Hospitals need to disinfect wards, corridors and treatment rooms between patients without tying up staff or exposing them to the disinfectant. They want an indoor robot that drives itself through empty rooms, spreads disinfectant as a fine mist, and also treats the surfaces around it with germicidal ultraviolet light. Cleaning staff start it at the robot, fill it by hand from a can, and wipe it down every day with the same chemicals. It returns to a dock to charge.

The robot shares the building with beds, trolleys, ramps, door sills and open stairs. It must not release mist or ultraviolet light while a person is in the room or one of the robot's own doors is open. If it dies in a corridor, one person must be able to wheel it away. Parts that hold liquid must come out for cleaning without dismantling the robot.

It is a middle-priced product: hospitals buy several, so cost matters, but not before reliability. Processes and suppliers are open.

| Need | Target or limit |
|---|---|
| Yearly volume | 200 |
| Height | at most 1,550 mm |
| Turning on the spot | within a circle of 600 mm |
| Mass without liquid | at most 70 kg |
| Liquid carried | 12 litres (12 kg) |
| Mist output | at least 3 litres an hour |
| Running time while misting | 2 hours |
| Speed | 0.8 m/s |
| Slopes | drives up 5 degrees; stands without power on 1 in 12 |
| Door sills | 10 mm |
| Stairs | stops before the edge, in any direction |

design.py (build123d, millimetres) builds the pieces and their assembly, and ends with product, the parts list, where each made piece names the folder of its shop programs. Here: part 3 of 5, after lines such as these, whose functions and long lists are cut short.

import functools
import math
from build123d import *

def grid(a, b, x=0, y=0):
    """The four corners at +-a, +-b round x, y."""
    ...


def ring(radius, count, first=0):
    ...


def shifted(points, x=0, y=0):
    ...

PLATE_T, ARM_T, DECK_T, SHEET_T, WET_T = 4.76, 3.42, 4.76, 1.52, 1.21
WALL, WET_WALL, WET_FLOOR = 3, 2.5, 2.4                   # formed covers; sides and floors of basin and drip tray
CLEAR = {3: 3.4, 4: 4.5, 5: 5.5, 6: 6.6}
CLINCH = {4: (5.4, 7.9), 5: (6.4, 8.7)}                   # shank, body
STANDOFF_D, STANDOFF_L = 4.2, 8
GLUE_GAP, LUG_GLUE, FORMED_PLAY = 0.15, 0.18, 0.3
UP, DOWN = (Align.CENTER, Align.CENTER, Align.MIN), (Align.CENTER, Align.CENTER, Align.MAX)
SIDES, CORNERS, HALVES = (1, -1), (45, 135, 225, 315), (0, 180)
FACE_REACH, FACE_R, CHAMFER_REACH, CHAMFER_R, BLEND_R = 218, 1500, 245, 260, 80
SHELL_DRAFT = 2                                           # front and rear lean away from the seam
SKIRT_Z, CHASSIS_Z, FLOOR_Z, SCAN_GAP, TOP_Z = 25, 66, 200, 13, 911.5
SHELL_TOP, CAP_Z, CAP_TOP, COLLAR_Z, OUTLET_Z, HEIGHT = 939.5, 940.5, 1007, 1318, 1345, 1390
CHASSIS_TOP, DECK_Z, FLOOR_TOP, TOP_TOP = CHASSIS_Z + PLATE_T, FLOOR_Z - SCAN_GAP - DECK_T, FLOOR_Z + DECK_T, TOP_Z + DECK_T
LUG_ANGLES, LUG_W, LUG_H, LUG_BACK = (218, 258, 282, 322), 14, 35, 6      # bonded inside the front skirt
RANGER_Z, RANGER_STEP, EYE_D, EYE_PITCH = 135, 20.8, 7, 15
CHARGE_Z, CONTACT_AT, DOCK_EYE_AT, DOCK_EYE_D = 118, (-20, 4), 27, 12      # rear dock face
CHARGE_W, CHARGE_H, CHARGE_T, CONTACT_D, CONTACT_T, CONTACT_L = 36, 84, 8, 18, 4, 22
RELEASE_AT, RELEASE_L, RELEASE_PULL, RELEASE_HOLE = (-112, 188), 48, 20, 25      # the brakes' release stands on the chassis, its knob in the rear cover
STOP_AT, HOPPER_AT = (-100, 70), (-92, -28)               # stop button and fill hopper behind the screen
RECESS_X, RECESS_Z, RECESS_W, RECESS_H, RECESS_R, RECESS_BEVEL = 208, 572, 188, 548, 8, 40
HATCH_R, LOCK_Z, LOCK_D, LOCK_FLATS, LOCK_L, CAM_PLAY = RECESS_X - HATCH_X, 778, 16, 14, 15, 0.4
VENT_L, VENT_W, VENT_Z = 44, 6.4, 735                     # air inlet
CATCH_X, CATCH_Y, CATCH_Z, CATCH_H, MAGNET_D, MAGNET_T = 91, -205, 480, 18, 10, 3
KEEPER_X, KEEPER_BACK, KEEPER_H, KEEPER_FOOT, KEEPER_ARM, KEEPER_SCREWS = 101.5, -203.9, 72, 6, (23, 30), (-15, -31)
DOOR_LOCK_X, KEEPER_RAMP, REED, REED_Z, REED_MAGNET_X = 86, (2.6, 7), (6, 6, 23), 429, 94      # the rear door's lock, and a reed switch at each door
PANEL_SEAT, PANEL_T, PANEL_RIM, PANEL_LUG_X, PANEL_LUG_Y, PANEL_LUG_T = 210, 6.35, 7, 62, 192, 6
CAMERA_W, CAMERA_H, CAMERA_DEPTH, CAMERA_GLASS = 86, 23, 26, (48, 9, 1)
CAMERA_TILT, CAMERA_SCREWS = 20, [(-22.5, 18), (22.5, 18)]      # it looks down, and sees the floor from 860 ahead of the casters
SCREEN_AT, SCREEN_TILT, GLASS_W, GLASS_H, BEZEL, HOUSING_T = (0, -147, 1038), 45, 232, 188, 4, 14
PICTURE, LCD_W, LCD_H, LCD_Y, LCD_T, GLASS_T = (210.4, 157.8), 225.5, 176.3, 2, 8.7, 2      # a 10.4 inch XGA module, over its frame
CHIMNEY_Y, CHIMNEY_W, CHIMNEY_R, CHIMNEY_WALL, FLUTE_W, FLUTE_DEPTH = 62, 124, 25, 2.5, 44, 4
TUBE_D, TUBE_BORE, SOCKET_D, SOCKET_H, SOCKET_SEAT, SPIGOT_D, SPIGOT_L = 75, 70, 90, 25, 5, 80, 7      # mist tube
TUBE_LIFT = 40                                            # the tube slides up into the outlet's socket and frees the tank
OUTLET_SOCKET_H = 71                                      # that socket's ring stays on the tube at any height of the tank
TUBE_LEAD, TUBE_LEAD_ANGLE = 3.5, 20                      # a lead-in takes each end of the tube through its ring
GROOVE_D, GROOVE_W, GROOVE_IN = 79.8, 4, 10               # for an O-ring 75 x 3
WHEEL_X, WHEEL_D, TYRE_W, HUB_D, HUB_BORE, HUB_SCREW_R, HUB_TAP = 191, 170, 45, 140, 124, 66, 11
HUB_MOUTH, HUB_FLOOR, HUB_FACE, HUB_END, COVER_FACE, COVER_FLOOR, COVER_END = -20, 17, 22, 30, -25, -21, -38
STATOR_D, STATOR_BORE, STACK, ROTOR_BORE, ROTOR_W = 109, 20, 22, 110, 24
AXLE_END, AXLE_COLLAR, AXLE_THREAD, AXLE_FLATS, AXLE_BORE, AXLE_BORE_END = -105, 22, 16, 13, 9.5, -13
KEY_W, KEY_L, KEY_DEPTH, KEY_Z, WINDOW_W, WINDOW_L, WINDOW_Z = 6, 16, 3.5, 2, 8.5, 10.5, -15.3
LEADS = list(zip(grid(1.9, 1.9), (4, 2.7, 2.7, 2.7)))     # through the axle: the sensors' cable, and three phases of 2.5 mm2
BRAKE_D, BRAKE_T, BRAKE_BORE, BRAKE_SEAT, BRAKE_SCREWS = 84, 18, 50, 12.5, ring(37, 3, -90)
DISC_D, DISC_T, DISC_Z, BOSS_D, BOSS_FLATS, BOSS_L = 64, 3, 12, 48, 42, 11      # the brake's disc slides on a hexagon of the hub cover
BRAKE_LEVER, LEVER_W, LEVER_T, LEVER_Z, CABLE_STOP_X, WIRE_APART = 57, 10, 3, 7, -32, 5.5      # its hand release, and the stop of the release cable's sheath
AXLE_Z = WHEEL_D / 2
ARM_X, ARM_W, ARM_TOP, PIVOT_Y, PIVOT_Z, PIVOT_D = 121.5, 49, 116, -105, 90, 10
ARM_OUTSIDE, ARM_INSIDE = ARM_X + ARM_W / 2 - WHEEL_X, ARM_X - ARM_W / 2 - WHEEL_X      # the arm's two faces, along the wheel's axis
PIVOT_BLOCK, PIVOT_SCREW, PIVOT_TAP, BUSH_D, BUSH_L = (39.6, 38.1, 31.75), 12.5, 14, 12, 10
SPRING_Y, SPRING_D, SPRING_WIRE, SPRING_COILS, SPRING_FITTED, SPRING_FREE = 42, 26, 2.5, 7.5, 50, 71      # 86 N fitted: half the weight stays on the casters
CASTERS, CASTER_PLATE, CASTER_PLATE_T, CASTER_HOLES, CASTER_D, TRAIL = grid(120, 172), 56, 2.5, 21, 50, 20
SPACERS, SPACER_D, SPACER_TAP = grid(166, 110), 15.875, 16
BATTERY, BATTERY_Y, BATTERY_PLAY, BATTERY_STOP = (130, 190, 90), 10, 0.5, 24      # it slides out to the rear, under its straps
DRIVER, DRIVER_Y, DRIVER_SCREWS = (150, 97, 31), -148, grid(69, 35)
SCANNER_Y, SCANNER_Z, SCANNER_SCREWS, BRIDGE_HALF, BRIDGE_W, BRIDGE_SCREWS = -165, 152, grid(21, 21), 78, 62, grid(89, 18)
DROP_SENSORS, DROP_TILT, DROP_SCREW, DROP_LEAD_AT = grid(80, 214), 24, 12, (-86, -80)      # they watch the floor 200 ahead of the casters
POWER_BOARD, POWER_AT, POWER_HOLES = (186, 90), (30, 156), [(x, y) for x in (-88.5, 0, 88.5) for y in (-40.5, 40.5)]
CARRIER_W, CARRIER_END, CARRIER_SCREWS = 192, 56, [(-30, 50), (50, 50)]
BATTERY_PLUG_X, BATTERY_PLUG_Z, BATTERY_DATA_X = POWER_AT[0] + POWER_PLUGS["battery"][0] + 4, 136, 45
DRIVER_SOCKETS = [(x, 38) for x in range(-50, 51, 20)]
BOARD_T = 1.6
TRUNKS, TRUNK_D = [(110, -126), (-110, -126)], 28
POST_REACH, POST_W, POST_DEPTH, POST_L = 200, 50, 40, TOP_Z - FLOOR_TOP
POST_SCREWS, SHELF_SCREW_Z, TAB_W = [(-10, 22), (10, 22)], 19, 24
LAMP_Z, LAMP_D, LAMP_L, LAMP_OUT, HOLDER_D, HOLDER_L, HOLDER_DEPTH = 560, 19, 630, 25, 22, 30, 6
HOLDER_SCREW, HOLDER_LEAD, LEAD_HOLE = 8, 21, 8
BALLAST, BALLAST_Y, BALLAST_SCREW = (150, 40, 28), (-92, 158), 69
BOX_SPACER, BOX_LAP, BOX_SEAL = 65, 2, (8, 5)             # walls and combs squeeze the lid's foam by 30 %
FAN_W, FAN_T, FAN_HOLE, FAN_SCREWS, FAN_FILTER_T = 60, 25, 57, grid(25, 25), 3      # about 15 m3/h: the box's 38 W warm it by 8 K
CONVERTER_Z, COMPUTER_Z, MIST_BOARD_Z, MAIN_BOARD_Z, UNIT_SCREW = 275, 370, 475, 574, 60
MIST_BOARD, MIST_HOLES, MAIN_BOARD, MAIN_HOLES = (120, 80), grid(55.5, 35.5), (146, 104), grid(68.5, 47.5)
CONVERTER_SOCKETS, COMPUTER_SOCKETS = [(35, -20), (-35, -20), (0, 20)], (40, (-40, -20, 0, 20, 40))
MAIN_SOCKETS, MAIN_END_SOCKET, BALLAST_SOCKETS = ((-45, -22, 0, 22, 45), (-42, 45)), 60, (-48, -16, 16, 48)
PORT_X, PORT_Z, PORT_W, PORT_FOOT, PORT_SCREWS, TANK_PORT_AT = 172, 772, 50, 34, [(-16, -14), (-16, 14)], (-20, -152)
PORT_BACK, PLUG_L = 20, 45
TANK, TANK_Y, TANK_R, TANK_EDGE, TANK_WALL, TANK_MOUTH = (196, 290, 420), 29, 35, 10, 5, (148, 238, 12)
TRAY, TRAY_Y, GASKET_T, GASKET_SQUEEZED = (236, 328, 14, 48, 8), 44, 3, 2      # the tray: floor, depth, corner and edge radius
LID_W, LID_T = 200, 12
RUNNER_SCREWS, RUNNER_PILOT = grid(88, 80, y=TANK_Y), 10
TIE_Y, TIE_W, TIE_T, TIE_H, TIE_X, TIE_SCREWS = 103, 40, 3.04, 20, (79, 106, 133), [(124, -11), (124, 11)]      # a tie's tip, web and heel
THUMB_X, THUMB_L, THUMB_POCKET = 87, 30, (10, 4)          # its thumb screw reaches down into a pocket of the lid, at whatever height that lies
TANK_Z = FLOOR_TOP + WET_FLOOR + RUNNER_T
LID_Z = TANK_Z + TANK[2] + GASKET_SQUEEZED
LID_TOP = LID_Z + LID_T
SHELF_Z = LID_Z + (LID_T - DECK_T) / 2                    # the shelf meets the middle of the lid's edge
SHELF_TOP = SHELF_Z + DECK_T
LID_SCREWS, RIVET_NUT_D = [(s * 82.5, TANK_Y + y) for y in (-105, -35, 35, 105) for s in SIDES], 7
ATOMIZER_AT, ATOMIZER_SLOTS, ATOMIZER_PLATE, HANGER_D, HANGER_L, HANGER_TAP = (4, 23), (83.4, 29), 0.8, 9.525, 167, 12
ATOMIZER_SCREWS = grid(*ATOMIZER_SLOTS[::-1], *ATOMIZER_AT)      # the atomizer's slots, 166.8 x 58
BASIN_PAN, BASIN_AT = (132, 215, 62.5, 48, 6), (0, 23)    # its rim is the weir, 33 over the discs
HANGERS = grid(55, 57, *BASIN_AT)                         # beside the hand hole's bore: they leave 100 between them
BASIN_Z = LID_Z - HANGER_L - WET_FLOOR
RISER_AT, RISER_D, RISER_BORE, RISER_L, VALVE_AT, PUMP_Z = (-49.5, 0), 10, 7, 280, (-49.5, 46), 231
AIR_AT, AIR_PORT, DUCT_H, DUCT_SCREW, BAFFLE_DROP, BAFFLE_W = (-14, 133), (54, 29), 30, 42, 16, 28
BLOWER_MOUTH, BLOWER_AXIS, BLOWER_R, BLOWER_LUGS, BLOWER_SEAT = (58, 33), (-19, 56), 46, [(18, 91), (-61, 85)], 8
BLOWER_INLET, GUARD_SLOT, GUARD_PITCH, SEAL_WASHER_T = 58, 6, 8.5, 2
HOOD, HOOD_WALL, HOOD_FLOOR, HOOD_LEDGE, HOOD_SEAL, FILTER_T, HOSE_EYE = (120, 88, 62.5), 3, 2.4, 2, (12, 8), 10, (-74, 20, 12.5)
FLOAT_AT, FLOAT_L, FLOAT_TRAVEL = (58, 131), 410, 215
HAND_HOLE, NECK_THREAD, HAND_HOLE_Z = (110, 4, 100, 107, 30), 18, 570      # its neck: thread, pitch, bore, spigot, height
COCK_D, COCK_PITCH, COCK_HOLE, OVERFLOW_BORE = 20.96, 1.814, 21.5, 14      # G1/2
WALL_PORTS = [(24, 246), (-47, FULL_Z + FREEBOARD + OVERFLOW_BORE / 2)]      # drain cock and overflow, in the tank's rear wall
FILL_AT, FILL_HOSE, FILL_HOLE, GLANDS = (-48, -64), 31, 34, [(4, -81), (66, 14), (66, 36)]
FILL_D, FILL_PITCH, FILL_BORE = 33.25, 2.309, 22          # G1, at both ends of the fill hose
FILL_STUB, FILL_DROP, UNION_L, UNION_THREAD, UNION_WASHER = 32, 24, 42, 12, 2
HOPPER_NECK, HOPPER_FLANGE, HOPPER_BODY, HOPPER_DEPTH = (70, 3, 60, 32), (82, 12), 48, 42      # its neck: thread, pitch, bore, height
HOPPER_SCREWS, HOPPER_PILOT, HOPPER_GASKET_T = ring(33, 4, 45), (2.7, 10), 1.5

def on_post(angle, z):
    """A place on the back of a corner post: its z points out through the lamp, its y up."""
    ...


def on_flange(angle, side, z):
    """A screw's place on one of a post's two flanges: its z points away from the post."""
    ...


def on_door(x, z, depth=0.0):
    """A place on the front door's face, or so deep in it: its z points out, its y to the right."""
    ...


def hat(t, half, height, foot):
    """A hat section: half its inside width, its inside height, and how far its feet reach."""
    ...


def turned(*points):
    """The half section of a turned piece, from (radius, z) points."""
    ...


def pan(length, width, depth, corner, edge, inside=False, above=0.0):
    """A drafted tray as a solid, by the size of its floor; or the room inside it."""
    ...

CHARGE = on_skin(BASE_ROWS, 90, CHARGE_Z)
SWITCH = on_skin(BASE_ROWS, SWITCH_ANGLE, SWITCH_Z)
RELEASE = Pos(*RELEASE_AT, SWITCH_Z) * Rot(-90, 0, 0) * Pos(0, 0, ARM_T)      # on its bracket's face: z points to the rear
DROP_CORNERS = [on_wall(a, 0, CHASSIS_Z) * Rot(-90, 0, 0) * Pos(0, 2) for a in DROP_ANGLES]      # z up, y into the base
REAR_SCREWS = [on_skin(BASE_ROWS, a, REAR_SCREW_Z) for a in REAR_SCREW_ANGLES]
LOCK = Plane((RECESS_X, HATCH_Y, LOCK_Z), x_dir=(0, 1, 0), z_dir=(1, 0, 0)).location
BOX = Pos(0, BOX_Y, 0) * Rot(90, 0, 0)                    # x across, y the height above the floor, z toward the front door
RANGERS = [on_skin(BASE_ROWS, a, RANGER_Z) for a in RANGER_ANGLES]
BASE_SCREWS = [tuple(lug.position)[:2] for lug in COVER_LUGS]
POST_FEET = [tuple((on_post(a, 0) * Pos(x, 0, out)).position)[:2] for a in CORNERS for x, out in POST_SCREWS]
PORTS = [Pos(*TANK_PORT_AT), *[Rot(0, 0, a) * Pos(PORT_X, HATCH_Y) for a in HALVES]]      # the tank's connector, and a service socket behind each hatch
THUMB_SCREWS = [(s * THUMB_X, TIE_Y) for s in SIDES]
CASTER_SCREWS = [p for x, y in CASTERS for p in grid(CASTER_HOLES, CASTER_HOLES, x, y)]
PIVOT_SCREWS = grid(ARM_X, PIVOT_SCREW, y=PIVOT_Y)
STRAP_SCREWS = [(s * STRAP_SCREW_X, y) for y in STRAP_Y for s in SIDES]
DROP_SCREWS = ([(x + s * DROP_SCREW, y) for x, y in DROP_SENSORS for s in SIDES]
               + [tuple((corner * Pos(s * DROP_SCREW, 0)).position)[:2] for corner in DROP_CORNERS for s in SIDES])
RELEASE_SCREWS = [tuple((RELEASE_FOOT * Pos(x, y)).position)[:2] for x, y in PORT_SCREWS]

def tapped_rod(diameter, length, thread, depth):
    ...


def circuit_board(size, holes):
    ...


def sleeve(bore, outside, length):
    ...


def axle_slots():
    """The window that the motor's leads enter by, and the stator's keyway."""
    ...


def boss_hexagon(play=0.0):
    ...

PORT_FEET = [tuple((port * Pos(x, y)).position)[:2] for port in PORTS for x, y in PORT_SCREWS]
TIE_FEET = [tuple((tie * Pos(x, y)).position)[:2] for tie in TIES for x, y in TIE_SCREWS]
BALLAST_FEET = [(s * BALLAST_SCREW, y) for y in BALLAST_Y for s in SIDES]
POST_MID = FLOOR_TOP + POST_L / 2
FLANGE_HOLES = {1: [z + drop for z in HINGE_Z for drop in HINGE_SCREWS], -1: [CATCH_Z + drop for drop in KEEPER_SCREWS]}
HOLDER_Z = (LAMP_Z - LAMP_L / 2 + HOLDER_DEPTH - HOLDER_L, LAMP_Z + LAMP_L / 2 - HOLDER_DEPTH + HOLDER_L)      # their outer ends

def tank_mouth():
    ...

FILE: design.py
def make_lid_gasket():
    """Closed-cell EPDM. The lid stops on the rivet nuts' flanges and their washers, at two thirds of its thickness."""
    with BuildPart() as gasket:
        with BuildSketch():
            RectangleRounded(LID_W - 2 * TANK_EDGE + 4, TANK[1] - 2 * TANK_EDGE + 4, TANK_R - TANK_EDGE + 2)
            add(tank_mouth(), mode=Mode.SUBTRACT)
            with Locations(*shifted(LID_SCREWS, y=-TANK_Y)):
                Circle(5.2, mode=Mode.SUBTRACT)
        extrude(amount=GASKET_T)
    return gasket.part


def lid_outline():
    with BuildSketch() as outline, Locations((0, TANK_Y)):
        RectangleRounded(LID_W, TANK[1], TANK_R)
    return outline.sketch


def lid_openings():
    """Mist outlet and air inlet."""
    with BuildSketch() as openings:
        with Locations((0, CHIMNEY_Y)):
            Circle(SPIGOT_D / 2)
        with Locations(AIR_AT):
            RectangleRounded(*AIR_PORT, 5)
    return openings.sketch


DUCT_SCREWS = [(AIR_AT[0] + s * DUCT_SCREW, AIR_AT[1]) for s in SIDES]
LID_HOLES = {CLEAR[5]: LID_SCREWS, CLEAR[4]: HANGERS + DUCT_SCREWS, 12.5: [FLOAT_AT], 12: GLANDS, FILL_HOLE: [FILL_AT]}


def make_tank_lid():
    with BuildPart() as lid:
        extrude(lid_outline(), LID_T)
        extrude(lid_openings(), LID_T, mode=Mode.SUBTRACT)
        for diameter, places in LID_HOLES.items():
            with Locations(*places):
                Hole(diameter / 2, LID_T)
        with Locations(*[(x, y, LID_T) for x, y in THUMB_SCREWS]):
            Hole(THUMB_POCKET[0] / 2, THUMB_POCKET[1])
    return lid.part


def tube_socket_section(height):
    r, bore, spigot, seat, groove = SOCKET_D / 2, TUBE_BORE / 2, SPIGOT_D / 2 - 0.1, TUBE_D / 2 + 0.2, GROOVE_D / 2
    low, high = (height - GROOVE_IN + s * GROOVE_W / 2 for s in (-1, 1))
    return turned((bore, -SPIGOT_L), (spigot - 0.5, -SPIGOT_L), (spigot, 0.5 - SPIGOT_L), (spigot, 0), (r, 0), (r, height - 1), (r - 1, height),
                  (seat + 1, height), (seat, height - 2), (seat, high), (groove, high), (groove, low), (seat, low), (seat, SOCKET_SEAT), (bore, SOCKET_SEAT))


def make_tube_socket(height=SOCKET_H):
    with BuildPart() as socket:
        revolve(Plane.XZ * tube_socket_section(height), Axis.Z)
    return socket.part


def make_outlet_socket():
    return make_tube_socket(OUTLET_SOCKET_H)


TUBE_Z = LID_TOP + SOCKET_SEAT
TUBE_L = round(OUTLET_Z - SOCKET_SEAT - TUBE_LIFT - TUBE_Z)


def mist_tube_section():
    r, bore = TUBE_D / 2, TUBE_BORE / 2
    nose = r - TUBE_LEAD * math.tan(math.radians(TUBE_LEAD_ANGLE))
    return turned((bore, 0), (nose, 0), (r, TUBE_LEAD), (r, TUBE_L - TUBE_LEAD), (nose, TUBE_L), (bore, TUBE_L))


def make_mist_tube():
    with BuildPart() as tube:
        revolve(Plane.XZ * mist_tube_section(), Axis.Z)
    return tube.part


def neck_section(thread, pitch, bore, hole, height):
    """A threaded neck with a flange to weld on."""
    r, spigot = thread / 2, hole / 2 - 0.1
    return turned((bore / 2, -SPIGOT_L), (spigot - 0.5, -SPIGOT_L), (spigot, 0.5 - SPIGOT_L), (spigot, 0), (r + 4, 0), (r + 4, 5), (r, 9),
                  (r, height - NECK_THREAD), (r, height - 2), (r - 2, height), (bore / 2, height))


def make_service_neck():
    with BuildPart() as neck:
        revolve(Plane.XZ * neck_section(*HAND_HOLE), Axis.Z)
    return neck.part


def hopper_section():
    (thread, _, bore, height), (flange_d, flange_t) = HOPPER_NECK, HOPPER_FLANGE
    r, rim, body, spigot, throat = thread / 2, flange_d / 2, HOPPER_BODY / 2, FILL_D / 2, FILL_BORE / 2
    return turned((throat, -HOPPER_DEPTH), (spigot - 1.5, -HOPPER_DEPTH), (spigot, 1.5 - HOPPER_DEPTH), (spigot, NECK_THREAD + 2 - HOPPER_DEPTH), (body, -8), (body, 0),
                  (rim, 0), (rim, flange_t - 3), (rim - 3, flange_t), (r, flange_t), (r, height - 2), (r - 2, height), (bore / 2 + 0.5, height),
                  (bore / 2, height - 0.5), (bore / 2, flange_t), (throat, -18))


def make_fill_hopper():
    """A funnel on the cap, open to the sky once its screw cap is off. Its hose drains it faster than a can pours, and what misses runs off outside."""
    with BuildPart() as hopper:
        revolve(Plane.XZ * hopper_section(), Axis.Z)
        with Locations(*HOPPER_SCREWS):
            Hole(HOPPER_PILOT[0] / 2, HOPPER_PILOT[1])
    return hopper.part


def make_hopper_gasket():
    with BuildPart() as gasket:
        add(sleeve(HOPPER_BODY + 1, HOPPER_FLANGE[0], HOPPER_GASKET_T))
        with Locations(*HOPPER_SCREWS):
            Hole(2)
    return gasket.part


BASIN_HOLES = {CLEAR[4]: HANGERS + ATOMIZER_SCREWS, 16.5: [RISER_AT, VALVE_AT]}


def make_basin():
    with BuildPart() as basin:
        add(pan(*BASIN_PAN))
        add(pan(*BASIN_PAN, inside=True, above=2), mode=Mode.SUBTRACT)
        for diameter, places in BASIN_HOLES.items():
            with Locations(*shifted(places, -BASIN_AT[0], -BASIN_AT[1])):
                Hole(diameter / 2, 5)
    return basin.part


def make_basin_hanger():
    return tapped_rod(HANGER_D, HANGER_L, 4, HANGER_TAP)


def make_riser():
    return sleeve(RISER_BORE, RISER_D, RISER_L)


def make_baffle():
    """Under the air inlet: it turns the air toward the basin and keeps splashes out of the blower. It hangs above the hand hole."""
    with BuildPart() as baffle:
        extrude(Plane.XZ * hat(WET_T, AIR_PORT[0] / 2 + 3, BAFFLE_DROP, DUCT_SCREW + 8), BAFFLE_W / 2, both=True)
        with Locations(*[(s * DUCT_SCREW, 0) for s in SIDES]):
            Hole(CLEAR[4] / 2, 3)
    return baffle.part


def make_air_duct():
    width, depth = BLOWER_MOUTH[0] + 8, BLOWER_MOUTH[1] + 8
    seat = DUCT_H - BLOWER_SEAT
    (_, az), (bx, bz) = BLOWER_LUGS
    with BuildPart() as duct:
        with BuildSketch():
            RectangleRounded(2 * DUCT_SCREW + 14, depth, 6)
        extrude(amount=4)
        Box(width, depth, DUCT_H, align=UP)
        with BuildSketch(Plane.XZ.offset(-depth / 2)) as ear:
            Polygon((-width / 2, DUCT_H), (width / 2, DUCT_H), (width / 2, seat + az + 8), (bx - 8, seat + bz + 8), (bx - 8, DUCT_H + 45), align=None)
            fillet(ear.vertices().filter_by(lambda v: v.Y > DUCT_H), 6)
            with Locations(*shifted(BLOWER_LUGS, y=seat)):
                Circle(CLEAR[4] / 2, mode=Mode.SUBTRACT)
        extrude(amount=4)
        with BuildSketch():
            RectangleRounded(*AIR_PORT, 5)
        extrude(amount=DUCT_H, mode=Mode.SUBTRACT)
        with Locations((0, -0.2, seat)):
            Box(BLOWER_MOUTH[0] + 0.6, BLOWER_MOUTH[1] + 0.4, BLOWER_SEAT, align=UP, mode=Mode.SUBTRACT)
        with Locations(*[(s * DUCT_SCREW, 0) for s in SIDES]):
            Hole(CLEAR[4] / 2, 5)
    return duct.part


BLOWER_Z = LID_TOP + DUCT_H - BLOWER_SEAT
HOOD_AT = (AIR_AT[0], VENT_Z - BLOWER_Z)                  # its middle, seen from the blower's mouth


def make_intake_hood():
    """Joins the blower's inlet to the rear door's slots, so that no air is drawn through the cabinet. Its floor is the blower's guard."""
    width, height, depth = HOOD
    rim, (eye_x, eye_y, eye_z) = BLOWER_INLET / 2, HOSE_EYE
    with BuildPart() as hood:
        with BuildSketch():
            RectangleRounded(width, height, 6)
        extrude(amount=depth)
        with BuildSketch(Plane.XZ.offset(-eye_y)):                  # the drain hose is stowed in this eye
            with Locations((eye_x - 10, 0)):
                Rectangle(-eye_x + 10, 2 * eye_z, align=(Align.MIN, Align.MIN))
            with Locations((eye_x, eye_z)):
                Circle(6.3, mode=Mode.SUBTRACT)
        extrude(amount=4, both=True)
        for wall, z in ((HOOD_WALL + HOOD_LEDGE, HOOD_FLOOR), (HOOD_WALL, depth - FILTER_T)):
            with BuildSketch(Plane.XY.offset(z)):
                RectangleRounded(width - 2 * wall, height - 2 * wall, 3)
            extrude(amount=depth, mode=Mode.SUBTRACT)
        with BuildSketch(), Locations((-HOOD_AT[0], -HOOD_AT[1])):
            with Locations(*BLOWER_LUGS):
                Circle(CLEAR[4] / 2)
            for x in (k * GUARD_PITCH for k in range(-3, 4)):
                with Locations((BLOWER_AXIS[0] + x, BLOWER_AXIS[1])):
                    SlotOverall(round(2 * math.sqrt(rim ** 2 - x ** 2)), GUARD_SLOT, rotation=90)
        extrude(amount=HOOD_FLOOR, mode=Mode.SUBTRACT)
    return hood.part


def foam_frame(width, height, band, thickness):
    with BuildPart() as frame:
        with BuildSketch():
            RectangleRounded(width, height, 6)
            RectangleRounded(width - 2 * band, height - 2 * band, 2, mode=Mode.SUBTRACT)
        extrude(amount=thickness)
    return frame.part


def make_hood_seal():
    """Soft foam on the hood's rim; it keeps the filter in, and the shut door squeezes it by about a quarter."""
    return foam_frame(*HOOD[:2], *HOOD_SEAL)


# ================================================================ Standard parts

def screw(d, length, head):
    """A socket screw whose head has this (radius, z) outline."""
    with BuildPart() as part:
        revolve(Plane.XZ * turned((0, -length), (0.38 * d, -length), (d / 2, 0.12 * d - length), (d / 2, 0), *head, (0, head[-1][1])), Axis.Z)
        with BuildSketch(Plane.XY.offset(head[-1][1])):
            RegularPolygon(0.32 * d, 6, major_radius=False)
        extrude(amount=-0.4 * d, mode=Mode.SUBTRACT)
    return part.part


@functools.cache
def button_screw(d, length):                                        # ISO 7380
    r, h = {3: 5.7, 4: 7.6, 5: 9.5, 6: 10.5}[d] / 2, 0.55 * d
    return screw(d, length, [(r, 0), (r, 0.15 * h), (0.9 * r, 0.4 * h), (0.42 * d, h)])


@functools.cache
def cap_screw(d, length):                                           # ISO 4762
    r = {3: 5.5, 4: 7, 5: 8.5, 6: 10}[d] / 2
    return screw(d, length, [(r, 0), (r, 0.9 * d), (0.9 * r, d)])


@functools.cache
def tapping_screw(d, length):
    r, h = 0.95 * d, 0.83 * d
    with BuildPart() as part:
        revolve(Plane.XZ * turned((0, -length), (0.1 * d, -length), (d / 2, 0.8 * d - length), (d / 2, 0), (r, 0), (r, 0.58 * h), (0.65 * r, h), (0, h)), Axis.Z)
        with Locations((0, 0, h)), PolarLocations(0, 2, angular_range=180):
            Box(d, 0.2 * d, h / 2, align=DOWN, mode=Mode.SUBTRACT)
    return part.part


@functools.cache
def nut(d, flats, height):
    with BuildPart() as part:
        with BuildSketch():
            RegularPolygon(flats / 2, 6, major_radius=False)
            Circle(d / 2, mode=Mode.SUBTRACT)
        extrude(amount=height)
    return part.part


def stepped(*steps, bore=0.0):
    """A round part from (diameter, from z, to z) steps."""
    with BuildPart() as part:
        for diameter, z0, z1 in steps:
            with Locations((0, 0, z0)):
                Cylinder(diameter / 2, z1 - z0, align=UP)
        if bore:
            Hole(bore / 2)
    return part.part


@functools.cache
def clinch_nut(d):
    return stepped((CLINCH[d][0], -0.9, 0), (CLINCH[d][1], 0, 2), bore=d)


def bearing_rings(size, land):
    """Inner and outer ring of a sealed ball bearing."""
    bore, outside, width = size
    with BuildPart() as inner:
        add(sleeve(bore, land, width))
        chamfer(inner.edges().filter_by(GeomType.CIRCLE).group_by(SortBy.RADIUS)[0], 0.3)
        add(Pos(0, 0, width / 2 - 2.1) * sleeve(land - 2, land, 4.2), mode=Mode.SUBTRACT)
    with BuildPart() as outer:
        add(sleeve(land + 0.2, outside, width))
        chamfer(outer.edges().filter_by(GeomType.CIRCLE).group_by(SortBy.RADIUS)[-1], 0.3)
        add(Pos(0, 0, width / 2 - 2) * sleeve(land - 1.8, outside - 1, 4))
    return inner.part, outer.part


def make_pivot_clip():
    with BuildPart() as clip:
        add(sleeve(8, 16, 1))
        Box(10, 6.8, 3, align=(Align.MIN, Align.CENTER, Align.CENTER), mode=Mode.SUBTRACT)
    return clip.part


def make_rivet_nut():
    with BuildPart() as part:
        add(stepped((10, 0, 1), (RIVET_NUT_D, -18, 0)))
        with Locations((0, 0, 1)):
            Hole(2.5, 15)
    return part.part


def make_tube_seal():
    with BuildPart() as seal:
        Torus(TUBE_D / 2 + 1.5, 1.5)
    return seal.part


def make_stator_key():
    with BuildPart() as key:
        with BuildSketch(Plane.YZ):
            SlotOverall(KEY_L, KEY_W, rotation=90)
        extrude(amount=-KEY_W)
    return key.part



def make_stator():
    """27 wound teeth on an aluminium carrier."""
    with BuildPart() as stator:
        with BuildSketch():
            Circle(STATOR_D / 2)
            Circle(34, mode=Mode.SUBTRACT)
            with PolarLocations(STATOR_D / 2, 27):
                Rectangle(5, 2.5, mode=Mode.SUBTRACT)
        extrude(amount=STACK / 2, both=True)
        with PolarLocations(45, 27, 180 / 27):
            Box(13, 7.5, STACK + 7)
        add(stepped((70, -STACK / 2, 4 - STACK / 2), (34, -STACK / 2, STACK / 2), bore=STATOR_BORE))
        with Locations((KEY_DEPTH - KEY_W - 0.2 - STATOR_BORE / 2, 0)):
            Box(KEY_W, KEY_W, 2 * STACK, align=(Align.MIN, Align.CENTER, Align.CENTER), mode=Mode.SUBTRACT)
    return stator.part


def make_rotor():
    """30 magnets in a steel ring."""
    with BuildPart() as rotor:
        with BuildSketch():
            Circle(HUB_BORE / 2 - 0.025)
            Circle(ROTOR_BORE / 2, mode=Mode.SUBTRACT)
            with PolarLocations(ROTOR_BORE / 2, 30):
                Rectangle(6, 1.5, mode=Mode.SUBTRACT)
        extrude(amount=ROTOR_W / 2, both=True)
    return rotor.part


def make_lead_potting():
    """Resin that closes the axle's window round the motor's leads."""
    with BuildPart() as potting:
        extrude(Plane((0, 0, 0), x_dir=(0, 0, 1), z_dir=(1, 0, 0)) * axle_slots()[0], 15)
        add(stepped((STATOR_BORE - 0.5, -STACK, 0), bore=AXLE_BORE), mode=Mode.INTERSECT)
    return potting.part


def make_encoder_head():
    with BuildPart() as head:
        with Locations((0, 23, -STACK / 2)):                        # beside the leads' window
            Box(20, 14, 7, align=DOWN)
    return head.part


def make_lead_seal():
    with BuildPart() as seal:
        Cylinder(0.53 * AXLE_BORE, 10, align=UP)
        for place, diameter in LEADS:
            with Locations(place):
                Hole(diameter / 2)
    return seal.part


LEVER_SWING = round(math.degrees(RELEASE_PULL / BRAKE_LEVER))


def brake_lever_outline(play=0.0):
    with BuildSketch() as outline:
        Circle(BRAKE_LEVER + 6 + play)
        Circle(DISC_D / 2 - play, mode=Mode.SUBTRACT)
        Rectangle(LEVER_W + 2 * play, BRAKE_D, align=(Align.CENTER, Align.MIN), mode=Mode.INTERSECT)
    return outline.sketch


def make_brake_body():
    """Coil, springs, armature and end plate: the springs clamp the disc unless the coil is fed or the lever is pulled."""
    with BuildPart() as body:
        add(sleeve(BRAKE_BORE, BRAKE_D, BRAKE_T))
        chamfer(body.edges().filter_by(GeomType.CIRCLE).group_by(SortBy.RADIUS)[-1], 0.5)
        with Locations((CABLE_STOP_X, BRAKE_LEVER, LEVER_Z + LEVER_T / 2)):
            with Locations((2, 6)):
                Box(5, 40, 9, align=(Align.MAX, Align.MAX, Align.CENTER))
            with Locations(Pos(-3, 0) * Rot(0, -90, 0)):
                CounterBoreHole(1.25, 2.55, 3, 6)
        add(stepped((DISC_D + 1, DISC_Z - 0.1, DISC_Z + DISC_T + 0.1)), mode=Mode.SUBTRACT)
        with BuildSketch(Plane.XY.offset(LEVER_Z - 0.1)):
            for angle in (0, LEVER_SWING / 2, LEVER_SWING):
                with Locations(Rot(0, 0, angle)):
                    add(brake_lever_outline(0.05))
        extrude(amount=LEVER_T + 0.2, mode=Mode.SUBTRACT)
        with Locations(*[(x, y, BRAKE_T) for x, y in BRAKE_SCREWS]):
            CounterBoreHole(CLEAR[4] / 2, 3.8, BRAKE_T - BRAKE_SEAT)
    return body.part


def make_brake_lever():
    with BuildPart() as lever:
        with BuildSketch():
            add(brake_lever_outline())
            with Locations((0, BRAKE_LEVER)):                       # for the wire's nipple
                Circle(2, mode=Mode.SUBTRACT)
        extrude(amount=LEVER_T)
    return lever.part

def make_release_body():
    """Takes both cables' sheaths, and the lead of its switch."""
    with BuildPart() as body:
        add(stepped((28, 0, 3), (18, 3, 16), (22, -RELEASE_L, 0)))
        with Locations((0, 0, 16)):
            Hole(4.05, 16 + RELEASE_L - 6)
        with Locations(*[(s * WIRE_APART / 2, 0, -RELEASE_L) for s in SIDES]):
            Hole(1, 7)
    return body.part


def make_release_button():
    """Pulled out, it latches and both wheels run free; a push lets the brakes close again."""
    with BuildPart() as button:
        add(stepped((8, 6 - RELEASE_L, 26), (22, 26, 35), (10, 35, 44), (22, 44, 49)))
        fillet(button.edges().sort_by(Axis.Z)[-1], 2)
    return button.part


def make_brake_disc():
    with BuildPart() as disc:
        with BuildSketch():
            Circle(DISC_D / 2)
            add(boss_hexagon(0.05), mode=Mode.SUBTRACT)
        extrude(amount=DISC_T)
    return disc.part


def make_tyre():
    with BuildPart() as tyre:
        add(Pos(0, 0, -TYRE_W / 2) * sleeve(HUB_D + 0.06, WHEEL_D, TYRE_W))
        fillet(tyre.edges().filter_by(GeomType.CIRCLE).group_by(SortBy.RADIUS)[-1], 9)
    return tyre.part


def make_caster_plate():
    with BuildPart() as plate:
        with BuildSketch():
            RectangleRounded(CASTER_PLATE, CASTER_PLATE, 6)
            with Locations(*grid(CASTER_HOLES, CASTER_HOLES)):
                Circle(CLEAR[5] / 2, mode=Mode.SUBTRACT)
        extrude(amount=-CASTER_PLATE_T)
        add(stepped((38, -6, -CASTER_PLATE_T), (10, -12.2, -6), (16, -14, -12.2)))
    return plate.part


def make_caster_fork():
    axle = CASTER_D / 2 - CHASSIS_Z
    with BuildPart() as fork:
        add(stepped((38, -12, -6.1), bore=10.2))
        with BuildSketch(Plane.YZ.offset(11), Plane.YZ.offset(-13.5)):
            Polygon((-13, -12), (TRAIL - 8, axle - 4), (TRAIL + 8, axle - 4), (TRAIL + 8, axle + 8), (13, -12), align=None)
        extrude(amount=2.5, dir=(1, 0, 0))
        with Locations((0, TRAIL, axle + 0)):
            Cylinder(3, 29, rotation=(0, 90, 0))
    return fork.part


def make_caster_wheel():
    with BuildPart() as wheel:
        Cylinder(CASTER_D / 2, 21.6)
        fillet(wheel.edges().filter_by(GeomType.CIRCLE), 5)
        Hole(3.05)
    return wheel.part


def make_battery():
    with BuildPart() as battery:
        Box(*BATTERY, align=UP)
        fillet(battery.edges(), 4)
        with Locations((BATTERY_PLUG_X, BATTERY[1] / 2, BATTERY_PLUG_Z - CHASSIS_TOP - SHEET_T)):
            Box(18, 12, 10)
            with Locations((BATTERY_DATA_X - BATTERY_PLUG_X, 0)):
                Box(12, 12, 8)
        with Locations((0, BATTERY[1] / 2, BATTERY[2] / 2 + 8)):    # pull loop
            Box(50, 10, 20)
            with Locations((0, 2)):
                Box(46, 3.6, 20, mode=Mode.SUBTRACT)
    return battery.part


def cased_unit(size, ear, holes, sockets=()):
    """An electronic unit on a base plate with two ears. A socket is (x, y) on its lid."""
    length, width, height = size
    with BuildPart() as unit:
        with BuildSketch():
            RectangleRounded(length, width, 3)
            with Locations(*holes):
                Circle(CLEAR[4] / 2, mode=Mode.SUBTRACT)
        extrude(amount=2)
        Box(length - 2 * ear, width, height, align=UP)
        chamfer(unit.edges().group_by(Axis.Z)[-1], 1.5)
        with Locations(*[(x, y, height) for x, y in sockets]):
            Box(14, 9, 4, align=UP)
    return unit.part


def make_wheel_driver():
    return cased_unit(DRIVER, 13, DRIVER_SCREWS, DRIVER_SOCKETS)


def make_converter():
    return cased_unit((2 * UNIT_SCREW + 12, 74, 30), 13, [(s * UNIT_SCREW, 0) for s in SIDES], CONVERTER_SOCKETS)


def make_computer():
    return cased_unit((2 * UNIT_SCREW + 12, 100, 32), 13, [(s * UNIT_SCREW, 0) for s in SIDES], [(s * COMPUTER_SOCKETS[0], y) for s in SIDES for y in COMPUTER_SOCKETS[1]])


def make_ballast():
    return cased_unit(BALLAST, 13, [(s * BALLAST_SCREW, 0) for s in SIDES], [(x, 0) for x in BALLAST_SOCKETS])


def make_main_board():
    with BuildPart() as board:
        add(circuit_board(MAIN_BOARD, MAIN_HOLES))
        with Locations((0, 0, BOARD_T)):
            Box(44, 44, 4, align=UP)
            with GridLocations(5, 0, 9, 1):
                Box(1.5, 44, 14, align=UP)
            with Locations(*[(x, y) for x in MAIN_SOCKETS[0] for y in MAIN_SOCKETS[1]]):
                Box(15, 12, 12, align=UP)
            with Locations(*[(s * MAIN_END_SOCKET, 0) for s in SIDES]):
                Box(12, 15, 12, align=UP)
    return board.part


def make_scanner():
    with BuildPart() as scanner:
        with BuildSketch():
            RectangleRounded(56, 56, 7)
        extrude(amount=27)
        Cylinder(25, FLOOR_Z - SCANNER_Z - 1, align=UP)
        with Locations(*[Pos(x, y) * Rot(180, 0, 0) for x, y in SCANNER_SCREWS]):
            Hole(1.5, 6)
    return scanner.part


def make_range_sensor():
    """Built on the cover's outer face: two eyes through the wall, the case behind it."""
    with BuildPart() as sensor:
        with Locations((0, 0, -WALL - 0.3)):
            Box(12, 28, 10, align=DOWN)
        with Locations(*[(0, s * EYE_PITCH / 2, -0.2) for s in SIDES]):
            Cylinder(EYE_D / 2, WALL + 1, align=DOWN)
    return sensor.part


def make_drop_sensor():
    """Hangs under the chassis, and looks toward -y and down, through its window in the skirt."""
    with BuildPart() as sensor:
        with BuildSketch():
            RectangleRounded(2 * DROP_SCREW + 9, 16, 3)
            with GridLocations(2 * DROP_SCREW, 0, 2, 1):
                Circle(CLEAR[3] / 2, mode=Mode.SUBTRACT)
        extrude(amount=-2)
        with BuildSketch(Plane.YZ):
            Polygon((-8, 0), (12 * math.tan(math.radians(DROP_TILT)) - 8, -12), (8, -12), (8, 0), align=None)
        extrude(amount=7, both=True)
        with Locations(Pos(0, -8) * Rot(90 + DROP_TILT, 0, 0) * Pos(0, -7.5)):
            Hole(3, 0.6)
    return sensor.part


def make_camera_glass():
    with BuildPart() as glass:
        with BuildSketch(Plane.XZ):
            RectangleRounded(*CAMERA_GLASS[:2], 2)
        extrude(amount=-CAMERA_GLASS[2])
    return glass.part


def make_camera():
    with BuildPart() as camera:
        with BuildSketch(Plane.XZ), Locations((0, CAMERA_H / 2)):
            RectangleRounded(CAMERA_W, CAMERA_H, 2.5)
        extrude(amount=-CAMERA_DEPTH)
        with Locations((0, 0, CAMERA_H / 2 + 1)):
            add(make_camera_glass(), mode=Mode.SUBTRACT)
        with Locations(*[Pos(x, y) * Rot(180, 0, 0) for x, y in CAMERA_SCREWS]):
            Hole(1.5, 6)
    return camera.part


def make_screen_frame():
    with BuildPart() as frame:
        with BuildSketch():
            RectangleRounded(GLASS_W, GLASS_H, 8)
        extrude(amount=-GLASS_T)
        with Locations((0, LCD_Y, -GLASS_T)):
            Box(LCD_W, LCD_H, LCD_T, align=DOWN)
        Box(PICTURE[0] + 2, PICTURE[1] + 2, 1, align=DOWN, mode=Mode.SUBTRACT)
    return frame.part


def make_lamp_holder():
    """Its foot stands on the post's web; the lamp comes from +y."""
    with BuildPart() as holder:
        with BuildSketch(Plane.XZ):
            with Locations((0, LAMP_OUT - SHEET_T)):
                Circle(HOLDER_D / 2)
            Rectangle(HOLDER_D - 4, LAMP_OUT - SHEET_T, align=(Align.CENTER, Align.MIN))
        extrude(amount=-HOLDER_L)
        with Locations(Pos(0, HOLDER_L, LAMP_OUT - SHEET_T) * Rot(-90, 0, 0)):
            Hole(LAMP_D / 2 + 0.1, HOLDER_DEPTH)
        with Locations(Pos(0, HOLDER_SCREW) * Rot(180, 0, 0)):
            Hole(2, 9)
    return holder.part


def make_lock_body():
    with BuildPart() as body:
        add(stepped((19, 0, 2), (LOCK_D, -LOCK_L, 0), bore=10.2))
        chamfer(body.edges().filter_by(GeomType.CIRCLE).group_by(SortBy.RADIUS)[-1].sort_by(Axis.Z)[-1], 1)
        Cylinder(6.1, 3, align=UP, mode=Mode.SUBTRACT)
        with GridLocations(LOCK_FLATS + 2, 0, 2, 1):
            Box(2, LOCK_D, LOCK_L, align=DOWN, mode=Mode.SUBTRACT)
    return body.part


def make_lock_plug():
    with BuildPart() as plug:
        add(stepped((12, 0, 2), (10, -LOCK_L - 0.1, 0)))
        with Locations((0, 0, -LOCK_L - 0.1)):
            Box(6, 6, SHEET_T - 0.1, align=DOWN)
        with Locations((0, 0, 2)):
            Box(1.6, 8, 6, align=DOWN, mode=Mode.SUBTRACT)
        with Locations(Pos(0, 0, -LOCK_L - SHEET_T) * Rot(180, 0, 0)):
            Hole(2, 8)
    return plug.part


def make_master_switch():
    with BuildPart() as switch:
        add(stepped((26, 0, 2.5), (22, -24, 0)))
        with Locations(Pos(0, 0, 2.5) * Rot(12, 0, 0)):
            Box(12, 16, 5)
    return switch.part


def make_stop_button():
    with BuildPart() as button:
        add(stepped((40, 20, 30), (14, 2, 20)))
        fillet(button.edges().sort_by(Axis.Z)[-1], 6)
    return button.part


def make_stop_switch():
    with BuildPart() as switch:
        add(stepped((30, 0, 15), (22, -38, 0)))
        with Locations((0, 0, 15)):
            Hole(7.05, 18)
    return switch.part


def make_atomizer():
    with BuildPart() as atomizer:
        with BuildSketch():
            RectangleRounded(182, 84.5, 9)
            with Locations(*grid(*ATOMIZER_SLOTS)):
                SlotOverall(8, 5, mode=Mode.SUBTRACT)
        extrude(amount=ATOMIZER_PLATE)
        with BuildSketch(Plane.YZ):
            Polygon((-42.25, 0), (42.25, 0), (42.25, 24.5), (6, 27.5), (-6, 27.5), (-42.25, 24.5), align=None)
        extrude(amount=76.5, both=True)
        with Locations(*[(s * (45 * k - 33), s * 24, 24) for s in SIDES for k in range(3)]):
            Cylinder(14, 4.5, align=UP)
            with Locations((0, 0, 2.5)):
                Cylinder(8, 3, align=UP, mode=Mode.SUBTRACT)
        with Locations((14.5, 0, 41)):
            Cylinder(4.5, 15, align=DOWN)
            Sphere(7)
        with Locations(Pos(-76.5, 0, 14) * Rot(0, -90, 0)):
            Cone(5.5, 4.5, 11, align=UP)
    return atomizer.part


def make_pump():
    with BuildPart() as pump:
        Cylinder(20, 16, align=UP)
        with Locations((0, 0, 16)):
            Box(32, 34, 28, align=UP)
        with Locations((24, 0, 2)):
            Cylinder(7.5, 42, align=UP)
        with Locations((24, 0, 44)):
            Hole(RISER_D / 2 + 0.05, 12)  # socket for a cemented pipe
            Hole(RISER_BORE / 2, 39)
        with Locations((12, 0, 8)):
            Box(24, 6, 6, mode=Mode.SUBTRACT)
        Cylinder(5, 11, align=UP, mode=Mode.SUBTRACT)
    return pump.part


def make_drain_valve():
    with BuildPart() as valve:
        add(stepped((16, 0, 9), (26, -22, 0), (12, -34, -22)))
        with Locations((24, 0, -14)):
            Box(30, 26, 22)
        Hole(3.5)
    return valve.part


def make_drain_cock():
    """Its axis z points out of the tank, its spout along y. Its inner end takes a 12 mm tube, pushed in."""
    with BuildPart() as cock:
        add(stepped((18, -30, -16), (COCK_D, -16, 0), (30, 0, 4), (22, 4, 28)))
        with Locations((0, 0, 16)):
            Cylinder(9, 24, rotation=(-90, 0, 0), align=UP)
        with Locations((0, 0, 28)):
            Box(26, 7, 8, align=UP)
        with Locations((0, 0, 12)):
            Cylinder(6, 42, align=DOWN, mode=Mode.SUBTRACT)
    return cock.part


def elbow(thread, length, body, bore, rise, reach):
    """A fitting whose thread points to -z and whose push-in socket points along y; its one-way valve is shut."""
    with BuildPart() as part:
        add(stepped((thread, -length, 0), (thread + 7, 0, 3), (body, 3, rise + body / 2)))
        with Locations((0, 0, rise)):
            Cylinder(body / 2 - 0.5, reach, rotation=(-90, 0, 0), align=UP)
            Cylinder(bore / 2, reach, rotation=(-90, 0, 0), align=UP, mode=Mode.SUBTRACT)
            Cylinder(thread / 2 - 3.5, rise + length - 1, align=DOWN, mode=Mode.SUBTRACT)
    return part.part


def make_hose_union():
    """Its nut draws the thread's end onto an EPDM washer at z = 0; a ferrule is crimped over the hose on its barbed tail."""
    with BuildPart() as union:
        add(Pos(0, 0, -UNION_THREAD) * nut(FILL_D, 38, UNION_THREAD))
        add(stepped((38, 0, UNION_WASHER + 4), (FILL_HOSE + 3, UNION_WASHER + 4, UNION_L - UNION_THREAD), bore=FILL_BORE))
        with Locations((0, 0, UNION_L - UNION_THREAD)):
            Hole(FILL_HOSE / 2, 20)
    return union.part


def make_thumb_screw():
    with BuildPart() as part:
        add(stepped((6, -THUMB_L, 0), (24, 0, 5)))
        chamfer(part.edges().sort_by(Axis.Z)[0], 0.6)
    return part.part


def make_fan():
    """Its inlet is at z = 0, and it blows toward -z."""
    with BuildPart() as fan:
        with BuildSketch():
            RectangleRounded(FAN_W, FAN_W, 4)
            Circle(FAN_HOLE / 2, mode=Mode.SUBTRACT)
            with Locations(*FAN_SCREWS):
                Circle(CLEAR[4] / 2, mode=Mode.SUBTRACT)
        extrude(amount=-FAN_T)
        add(stepped((26, -FAN_T, 3 - FAN_T), (20, 3 - FAN_T, -6)))
        with Locations((0, 0, -FAN_T)), PolarLocations(0, 2, angular_range=180):
            Box(FAN_W, 3, 3, align=UP)
    return fan.part


def make_fan_rotor():
    with BuildPart() as rotor:
        add(stepped((26, 3.5 - FAN_T, -2)))
        with PolarLocations(19.5, 7), Locations(Pos(0, 0, 0.5 - FAN_T / 2) * Rot(50, 0, 0)):
            Box(15, 16, 1)
        add(stepped((20.1, -FAN_T, -5.95)), mode=Mode.SUBTRACT)
    return rotor.part


def make_fan_filter():
    with BuildPart() as guard:
        with BuildSketch():
            RectangleRounded(FAN_W, FAN_W, 4)
            with Locations(*FAN_SCREWS):
                Circle(CLEAR[4] / 2, mode=Mode.SUBTRACT)
            for x in (7.5 * k for k in range(-3, 4)):
                with Locations((x, 0)):
                    SlotOverall(round(2 * math.sqrt((FAN_HOLE / 2) ** 2 - x ** 2)), GUARD_SLOT, rotation=90, mode=Mode.SUBTRACT)
        extrude(amount=FAN_FILTER_T)
    return guard.part


def make_tank_plug():
    with BuildPart() as plug:
        add(stepped((26, 3, 22), (18, 22, PLUG_L)))
        Cylinder(10, 13, align=UP, mode=Mode.SUBTRACT)
    return plug.part


def make_box_spacer():
    with BuildPart() as spacer:
        with BuildSketch():
            RegularPolygon(3.5, 6, major_radius=False)
        extrude(amount=BOX_SPACER)
        Cylinder(2, 5, align=DOWN)
        with Locations((0, 0, BOX_SPACER)):
            Hole(2, 10)
    return spacer.part


def gland(d, cable):
    flats, body, height = {12: (15, 16.7, 22), 16: (19, 21.2, 25)}[d]
    with BuildPart() as part:
        add(stepped((d, -8, 5.5), (body, 5.5, height)))
        chamfer(part.edges().sort_by(Axis.Z)[-1], 2.3)
        add(nut(d - 1, flats, 3.5))
        Hole(cable / 2)
    return part.part


def screw_cap(d):
    with BuildPart() as cap:
        Cylinder(d / 2 + 3.5, 18, align=UP)
        with PolarLocations(d / 2 + 4, 12):
            Cylinder(1.8, 18, align=UP, mode=Mode.SUBTRACT)
        Cylinder(d / 2, 15, align=UP, mode=Mode.SUBTRACT)
    return cap.part


def make_blower():
    """Its mouth is at y = 0, its inlet on +z."""
    width, depth = BLOWER_MOUTH
    with BuildPart() as blower:
        for wall, mode in ((0, Mode.ADD), (2, Mode.SUBTRACT)):
            with BuildSketch():
                with Locations(BLOWER_AXIS):
                    Circle(BLOWER_R - wall)
                Rectangle(width - 2 * wall, BLOWER_AXIS[1], align=(Align.CENTER, Align.MIN))
            extrude(amount=depth / 2 - wall, both=True, mode=mode)
        with Locations(*BLOWER_LUGS):
            Cylinder(6, depth)
            Hole(2)
        with Locations(BLOWER_AXIS):
            Cylinder(BLOWER_INLET / 2, depth, align=UP, mode=Mode.SUBTRACT)
            with Locations((0, 0, 2 - depth / 2)):
                Cylinder(13, 14, align=UP)
    return blower.part


def make_impeller():
    with BuildPart() as impeller:
        add(stepped((74, 0.5, 2), (32, 0.5, 17)))
        with PolarLocations(32, 20), Locations(Pos(0, 0, 2) * Rot(0, 0, 25)):
            Box(9, 1.2, 25, align=UP)
        Cylinder(13.05, 14.05, align=UP, mode=Mode.SUBTRACT)
    return impeller.part


def make_ring_lug():
    with BuildPart() as lug:
        add(sleeve(6.4, 12, 0.8))
        with Locations((5, 0, 0)):
            Box(14, 5, 0.8, align=(Align.MIN, Align.CENTER, Align.MIN))
        with Locations((14, 0, 0)):
            Box(6, 5, 5, align=(Align.MIN, Align.CENTER, Align.MIN))
    return lug.part


def slab(length, width, thickness):
    with BuildPart() as part:
        Box(length, width, thickness, align=UP)
    return part.part


# ================================================================ Assembly

if __name__ == "__main__":
    FLIP, UPRIGHT = Rot(180, 0, 0), Rot(90, 0, 0)

    def on_top(points, z):
        return [Pos(x, y, z) for x, y in points]

    def beneath(points, z):
        return [Pos(x, y, z) * FLIP for x, y in points]

    def each(places, *within):
        return [place * inner for place in places for inner in within]

    halves = [Rot(0, 0, a) for a in HALVES]                         # right and left shell; front and rear door
    wheels = [Location((s * WHEEL_X, 0, AXLE_Z), (0, s * 90, 0)) for s in SIDES]
    pivots = [Location((s * ARM_X, PIVOT_Y, PIVOT_Z), (0, s * 90, 0)) for s in SIDES]
    rods = [(s * ARM_X, SPRING_Y) for s in SIDES]
    posts = [on_post(a, 0) for a in CORNERS]
    panels = each(halves, Pos(0, -PANEL_SEAT, 0) * UPRIGHT)
    brakes = [Plane((s * (WHEEL_X + ARM_OUTSIDE), 0, AXLE_Z), x_dir=(0, s, 0), z_dir=(s, 0, 0)).location for s in SIDES]
    drops = [Pos(x, y, CHASSIS_Z) * Rot(0, 0, 180 * (y > 0)) for x, y in DROP_SENSORS] + DROP_CORNERS
    locks = each(halves, LOCK) + [halves[1] * on_door(DOOR_LOCK_X, CATCH_Z)]      # two hatches and the rear door
    ports = each(PORTS, Pos(ARM_T, 0, PORT_Z) * Rot(0, 90, 0))
    side_face = Plane.YZ.offset(RECESS_X - WALL).location
    end_face = Pos(0, WALL - FACE_REACH) * Rot(0, 0, SHELL_DRAFT) * Rot(-90, 0, 0)      # inside a shell's front; z points in, y down
    outlet = Pos(0, CHIMNEY_Y, OUTLET_Z)
    blower = Pos(*AIR_AT, BLOWER_Z) * Rot(0, 0, 180) * UPRIGHT
    hood = blower * Pos(*HOOD_AT, BLOWER_MOUTH[1] / 2)
    cock, overflow = (Pos(x, TANK_Y + TANK[1] / 2, z) * Rot(-90, 0, 0) * Rot(0, 0, turn) for (x, z), turn in zip(WALL_PORTS, (225, 0)))
    filler, hopper = Pos(*FILL_AT, LID_Z) * FLIP * Rot(0, 0, 90), Pos(*HOPPER_AT, CAP_TOP + HOPPER_GASKET_T)      # the elbow pours down the tank's wall, past the basin
    pump = Pos(*RISER_AT, PUMP_Z) * Rot(0, 0, 180) * Pos(-24, 0)
    power_z, lid_out = CHASSIS_TOP + STANDOFF_L, SHEET_T + BOX_SPACER
    fan = BOX * Pos(0, MAIN_BOARD_Z, lid_out)
    hand_port = Pos(0, TANK_Y + TANK[1] / 2, HAND_HOLE_Z) * Rot(-90, 0, 0)
    post_ends = [Pos(0, POST_MID) * Rot(0, 0, a) * Pos(x, POST_L / 2 - SHEET_T, out) * UPRIGHT for a in HALVES[::-1] for x, out in POST_SCREWS]
    sockets = [Pos(0, CHIMNEY_Y, LID_TOP), outlet * FLIP]
    reed = Pos(KEEPER_X + REED[0] / 2 + 0.5, KEEPER_BACK, REED_Z) * Rot(-90, 0, 0)

    at = {
        "Caster screw": beneath(CASTER_SCREWS, CHASSIS_Z - CASTER_PLATE_T),
        "Pivot bush": each(pivots, Pos(0, 0, PIVOT_BLOCK[0] / 2), FLIP * Pos(0, 0, PIVOT_BLOCK[0] / 2)),
        "Pivot screw": beneath(PIVOT_SCREWS, CHASSIS_Z),
        "Pivot pin": each(pivots, Pos(0, 0, ARM_W / 2)),
        "Rod nut": beneath(rods, CHASSIS_Z),
        "Hub screw": each(wheels, *beneath(ring(HUB_SCREW_R, 6), COVER_FACE)),
        "Axle nut": each(wheels, Pos(0, 0, ARM_INSIDE) * FLIP),
        "Brake screw": each(brakes, *on_top(BRAKE_SCREWS, BRAKE_SEAT)),
        "Drop sensor screw": beneath(DROP_SCREWS, CHASSIS_Z - 2),
        "Strap screw": on_top(STRAP_SCREWS, CHASSIS_TOP + 2 * SHEET_T),
        "Driver screw": on_top(shifted(DRIVER_SCREWS, y=DRIVER_Y), CHASSIS_TOP + 2),
        "Scanner screw": beneath(shifted(SCANNER_SCREWS, y=SCANNER_Y), SCANNER_Z - SHEET_T),
        "Bridge screw": on_top(shifted(BRIDGE_SCREWS, y=SCANNER_Y), CHASSIS_TOP + SHEET_T),
        "Carrier standoff": on_top(shifted(POWER_HOLES, *POWER_AT), CHASSIS_TOP),
        "Carrier screw": on_top(shifted(CARRIER_SCREWS, *POWER_AT), CHASSIS_TOP + SHEET_T),
        "Power board screw": on_top(shifted(POWER_HOLES, *POWER_AT), power_z + BOARD_T),
        "Deck spacer": on_top(SPACERS, CHASSIS_TOP),
        "Spacer screw": beneath(SPACERS, CHASSIS_Z),
        "Cover screw": beneath(BASE_SCREWS, CHASSIS_Z - LUG_H),
        "Rear cover screw": REAR_SCREWS,
        "Range sensor": RANGERS,
        "Switch nut": [SWITCH * Pos(0, 0, -WALL - FORMED_PLAY) * FLIP, RELEASE * Pos(0, 0, -ARM_T) * FLIP],
        "Release washer": on_top(RELEASE_SCREWS, CHASSIS_TOP + ARM_T),      # keeps the screw's tip off the caster's plate
        "Release screw": on_top(RELEASE_SCREWS, CHASSIS_TOP + ARM_T + 0.8),
        "Charge contact": [CHARGE * Pos(0, y, CHARGE_T - 2) for y in CONTACT_AT],
        **{name: [CHARGE * Pos(0, y, -WALL - 0.15 - depth) * FLIP for y in CONTACT_AT]      # the lug is clamped between two nuts, not against plastic
           for name, depth in (("Contact back nut", 0), ("Ring lug", 3), ("Contact nut", 3.8))},
        "Gap spacer": on_top(SPACERS, DECK_Z + DECK_T),
        "Floor screw": on_top(SPACERS, FLOOR_TOP),
        "Trunk bush": [place for z in (DECK_Z, FLOOR_Z, SHELF_Z, TOP_Z) for place in on_top(TRUNKS, z + DECK_T)],
        "Post nut": each(posts, *post_ends),
        "Flange nut": [on_flange(a, side, z) * Pos(0, 0, -SHEET_T) * FLIP for a, side in zip(CORNERS, 2 * SIDES) for z in FLANGE_HOLES[side]],
        "Hinge screw": [on_flange(a, 1, z) * Pos(0, 0, ARM_T) for a in CORNERS[2::-2] for z in FLANGE_HOLES[1]],
        "Keeper screw": [on_flange(a, -1, z) * Pos(0, 0, KEEPER_FOOT) for a in CORNERS[::-2] for z in FLANGE_HOLES[-1]],
        "Door switch": each(halves, reed),
        "Runner screw": beneath(RUNNER_SCREWS, FLOOR_Z),
        "Foot screw": beneath(POST_FEET, FLOOR_Z),
        "Head screw": on_top(POST_FEET, TOP_TOP),
        "Lamp cup": each(posts, Pos(0, HOLDER_Z[0], SHEET_T)),
        "Lamp socket": each(posts, Pos(0, HOLDER_Z[1], SHEET_T) * Rot(0, 0, 180)),
        "Cup screw": each(posts, Pos(0, HOLDER_Z[0] + HOLDER_SCREW) * FLIP),
        "Socket screw": each(posts, Pos(0, HOLDER_Z[1] - HOLDER_SCREW) * FLIP),
        "Lead bush": each(posts, Pos(0, HOLDER_Z[1] - HOLDER_LEAD) * FLIP),
        "Shelf screw": each(posts, Pos(0, SHELF_Z + SHELF_SCREW_Z, SHEET_T)),
        "Rivet nut": on_top(LID_SCREWS, TANK_Z + TANK[2]),
        "Lid washer": on_top(LID_SCREWS, LID_Z - 1),
        "Lid screw": on_top(LID_SCREWS, LID_TOP),
        "Tie screw": on_top(TIE_FEET, SHELF_TOP + TIE_T),
        "Thumb screw": on_top(THUMB_SCREWS, LID_TOP - THUMB_POCKET[1] + THUMB_L),
        "Hopper screw": beneath(shifted(HOPPER_SCREWS, *HOPPER_AT), CAP_TOP - WALL),
        "Hose union": [Pos(*FILL_AT, LID_Z + FILL_STUB), hopper * Pos(0, 0, -HOPPER_DEPTH) * FLIP],
        "Wall nut": each([cock, overflow], Pos(0, 0, -TANK_WALL) * FLIP),
        "Basin hanger": on_top(HANGERS, LID_Z - HANGER_L),
        "Basin screw": beneath(HANGERS, BASIN_Z),
        "Atomizer screw": on_top(ATOMIZER_SCREWS, BASIN_Z + WET_FLOOR + ATOMIZER_PLATE),
        "Atomizer nut": beneath(ATOMIZER_SCREWS, BASIN_Z),
        "Sealing washer": on_top(HANGERS, LID_TOP) + beneath(DUCT_SCREWS, LID_Z),
        "Hanger screw": on_top(HANGERS, LID_TOP + SEAL_WASHER_T),
        "Basin nut": each(on_top([RISER_AT, VALVE_AT], BASIN_Z + WET_FLOOR), Rot(0, 0, 30)),
        "Lid gland": on_top(GLANDS, LID_TOP),
        "Duct screw": on_top(DUCT_SCREWS, LID_TOP + 4),
        "Baffle nut": beneath(DUCT_SCREWS, LID_Z - SEAL_WASHER_T - WET_T),
        "Blower screw": each([blower], *beneath(BLOWER_LUGS, -BLOWER_MOUTH[1] / 2 - 4)),
        "Hood screw": each([blower], *on_top(BLOWER_LUGS, BLOWER_MOUTH[1] / 2 + HOOD_FLOOR)),
        "Ballast screw": on_top(BALLAST_FEET, TOP_TOP + 2),
        "Port screw": on_top(PORT_FEET, SHELF_TOP + ARM_T),
        "Port nut": each(ports, Pos(0, 0, -ARM_T) * FLIP),
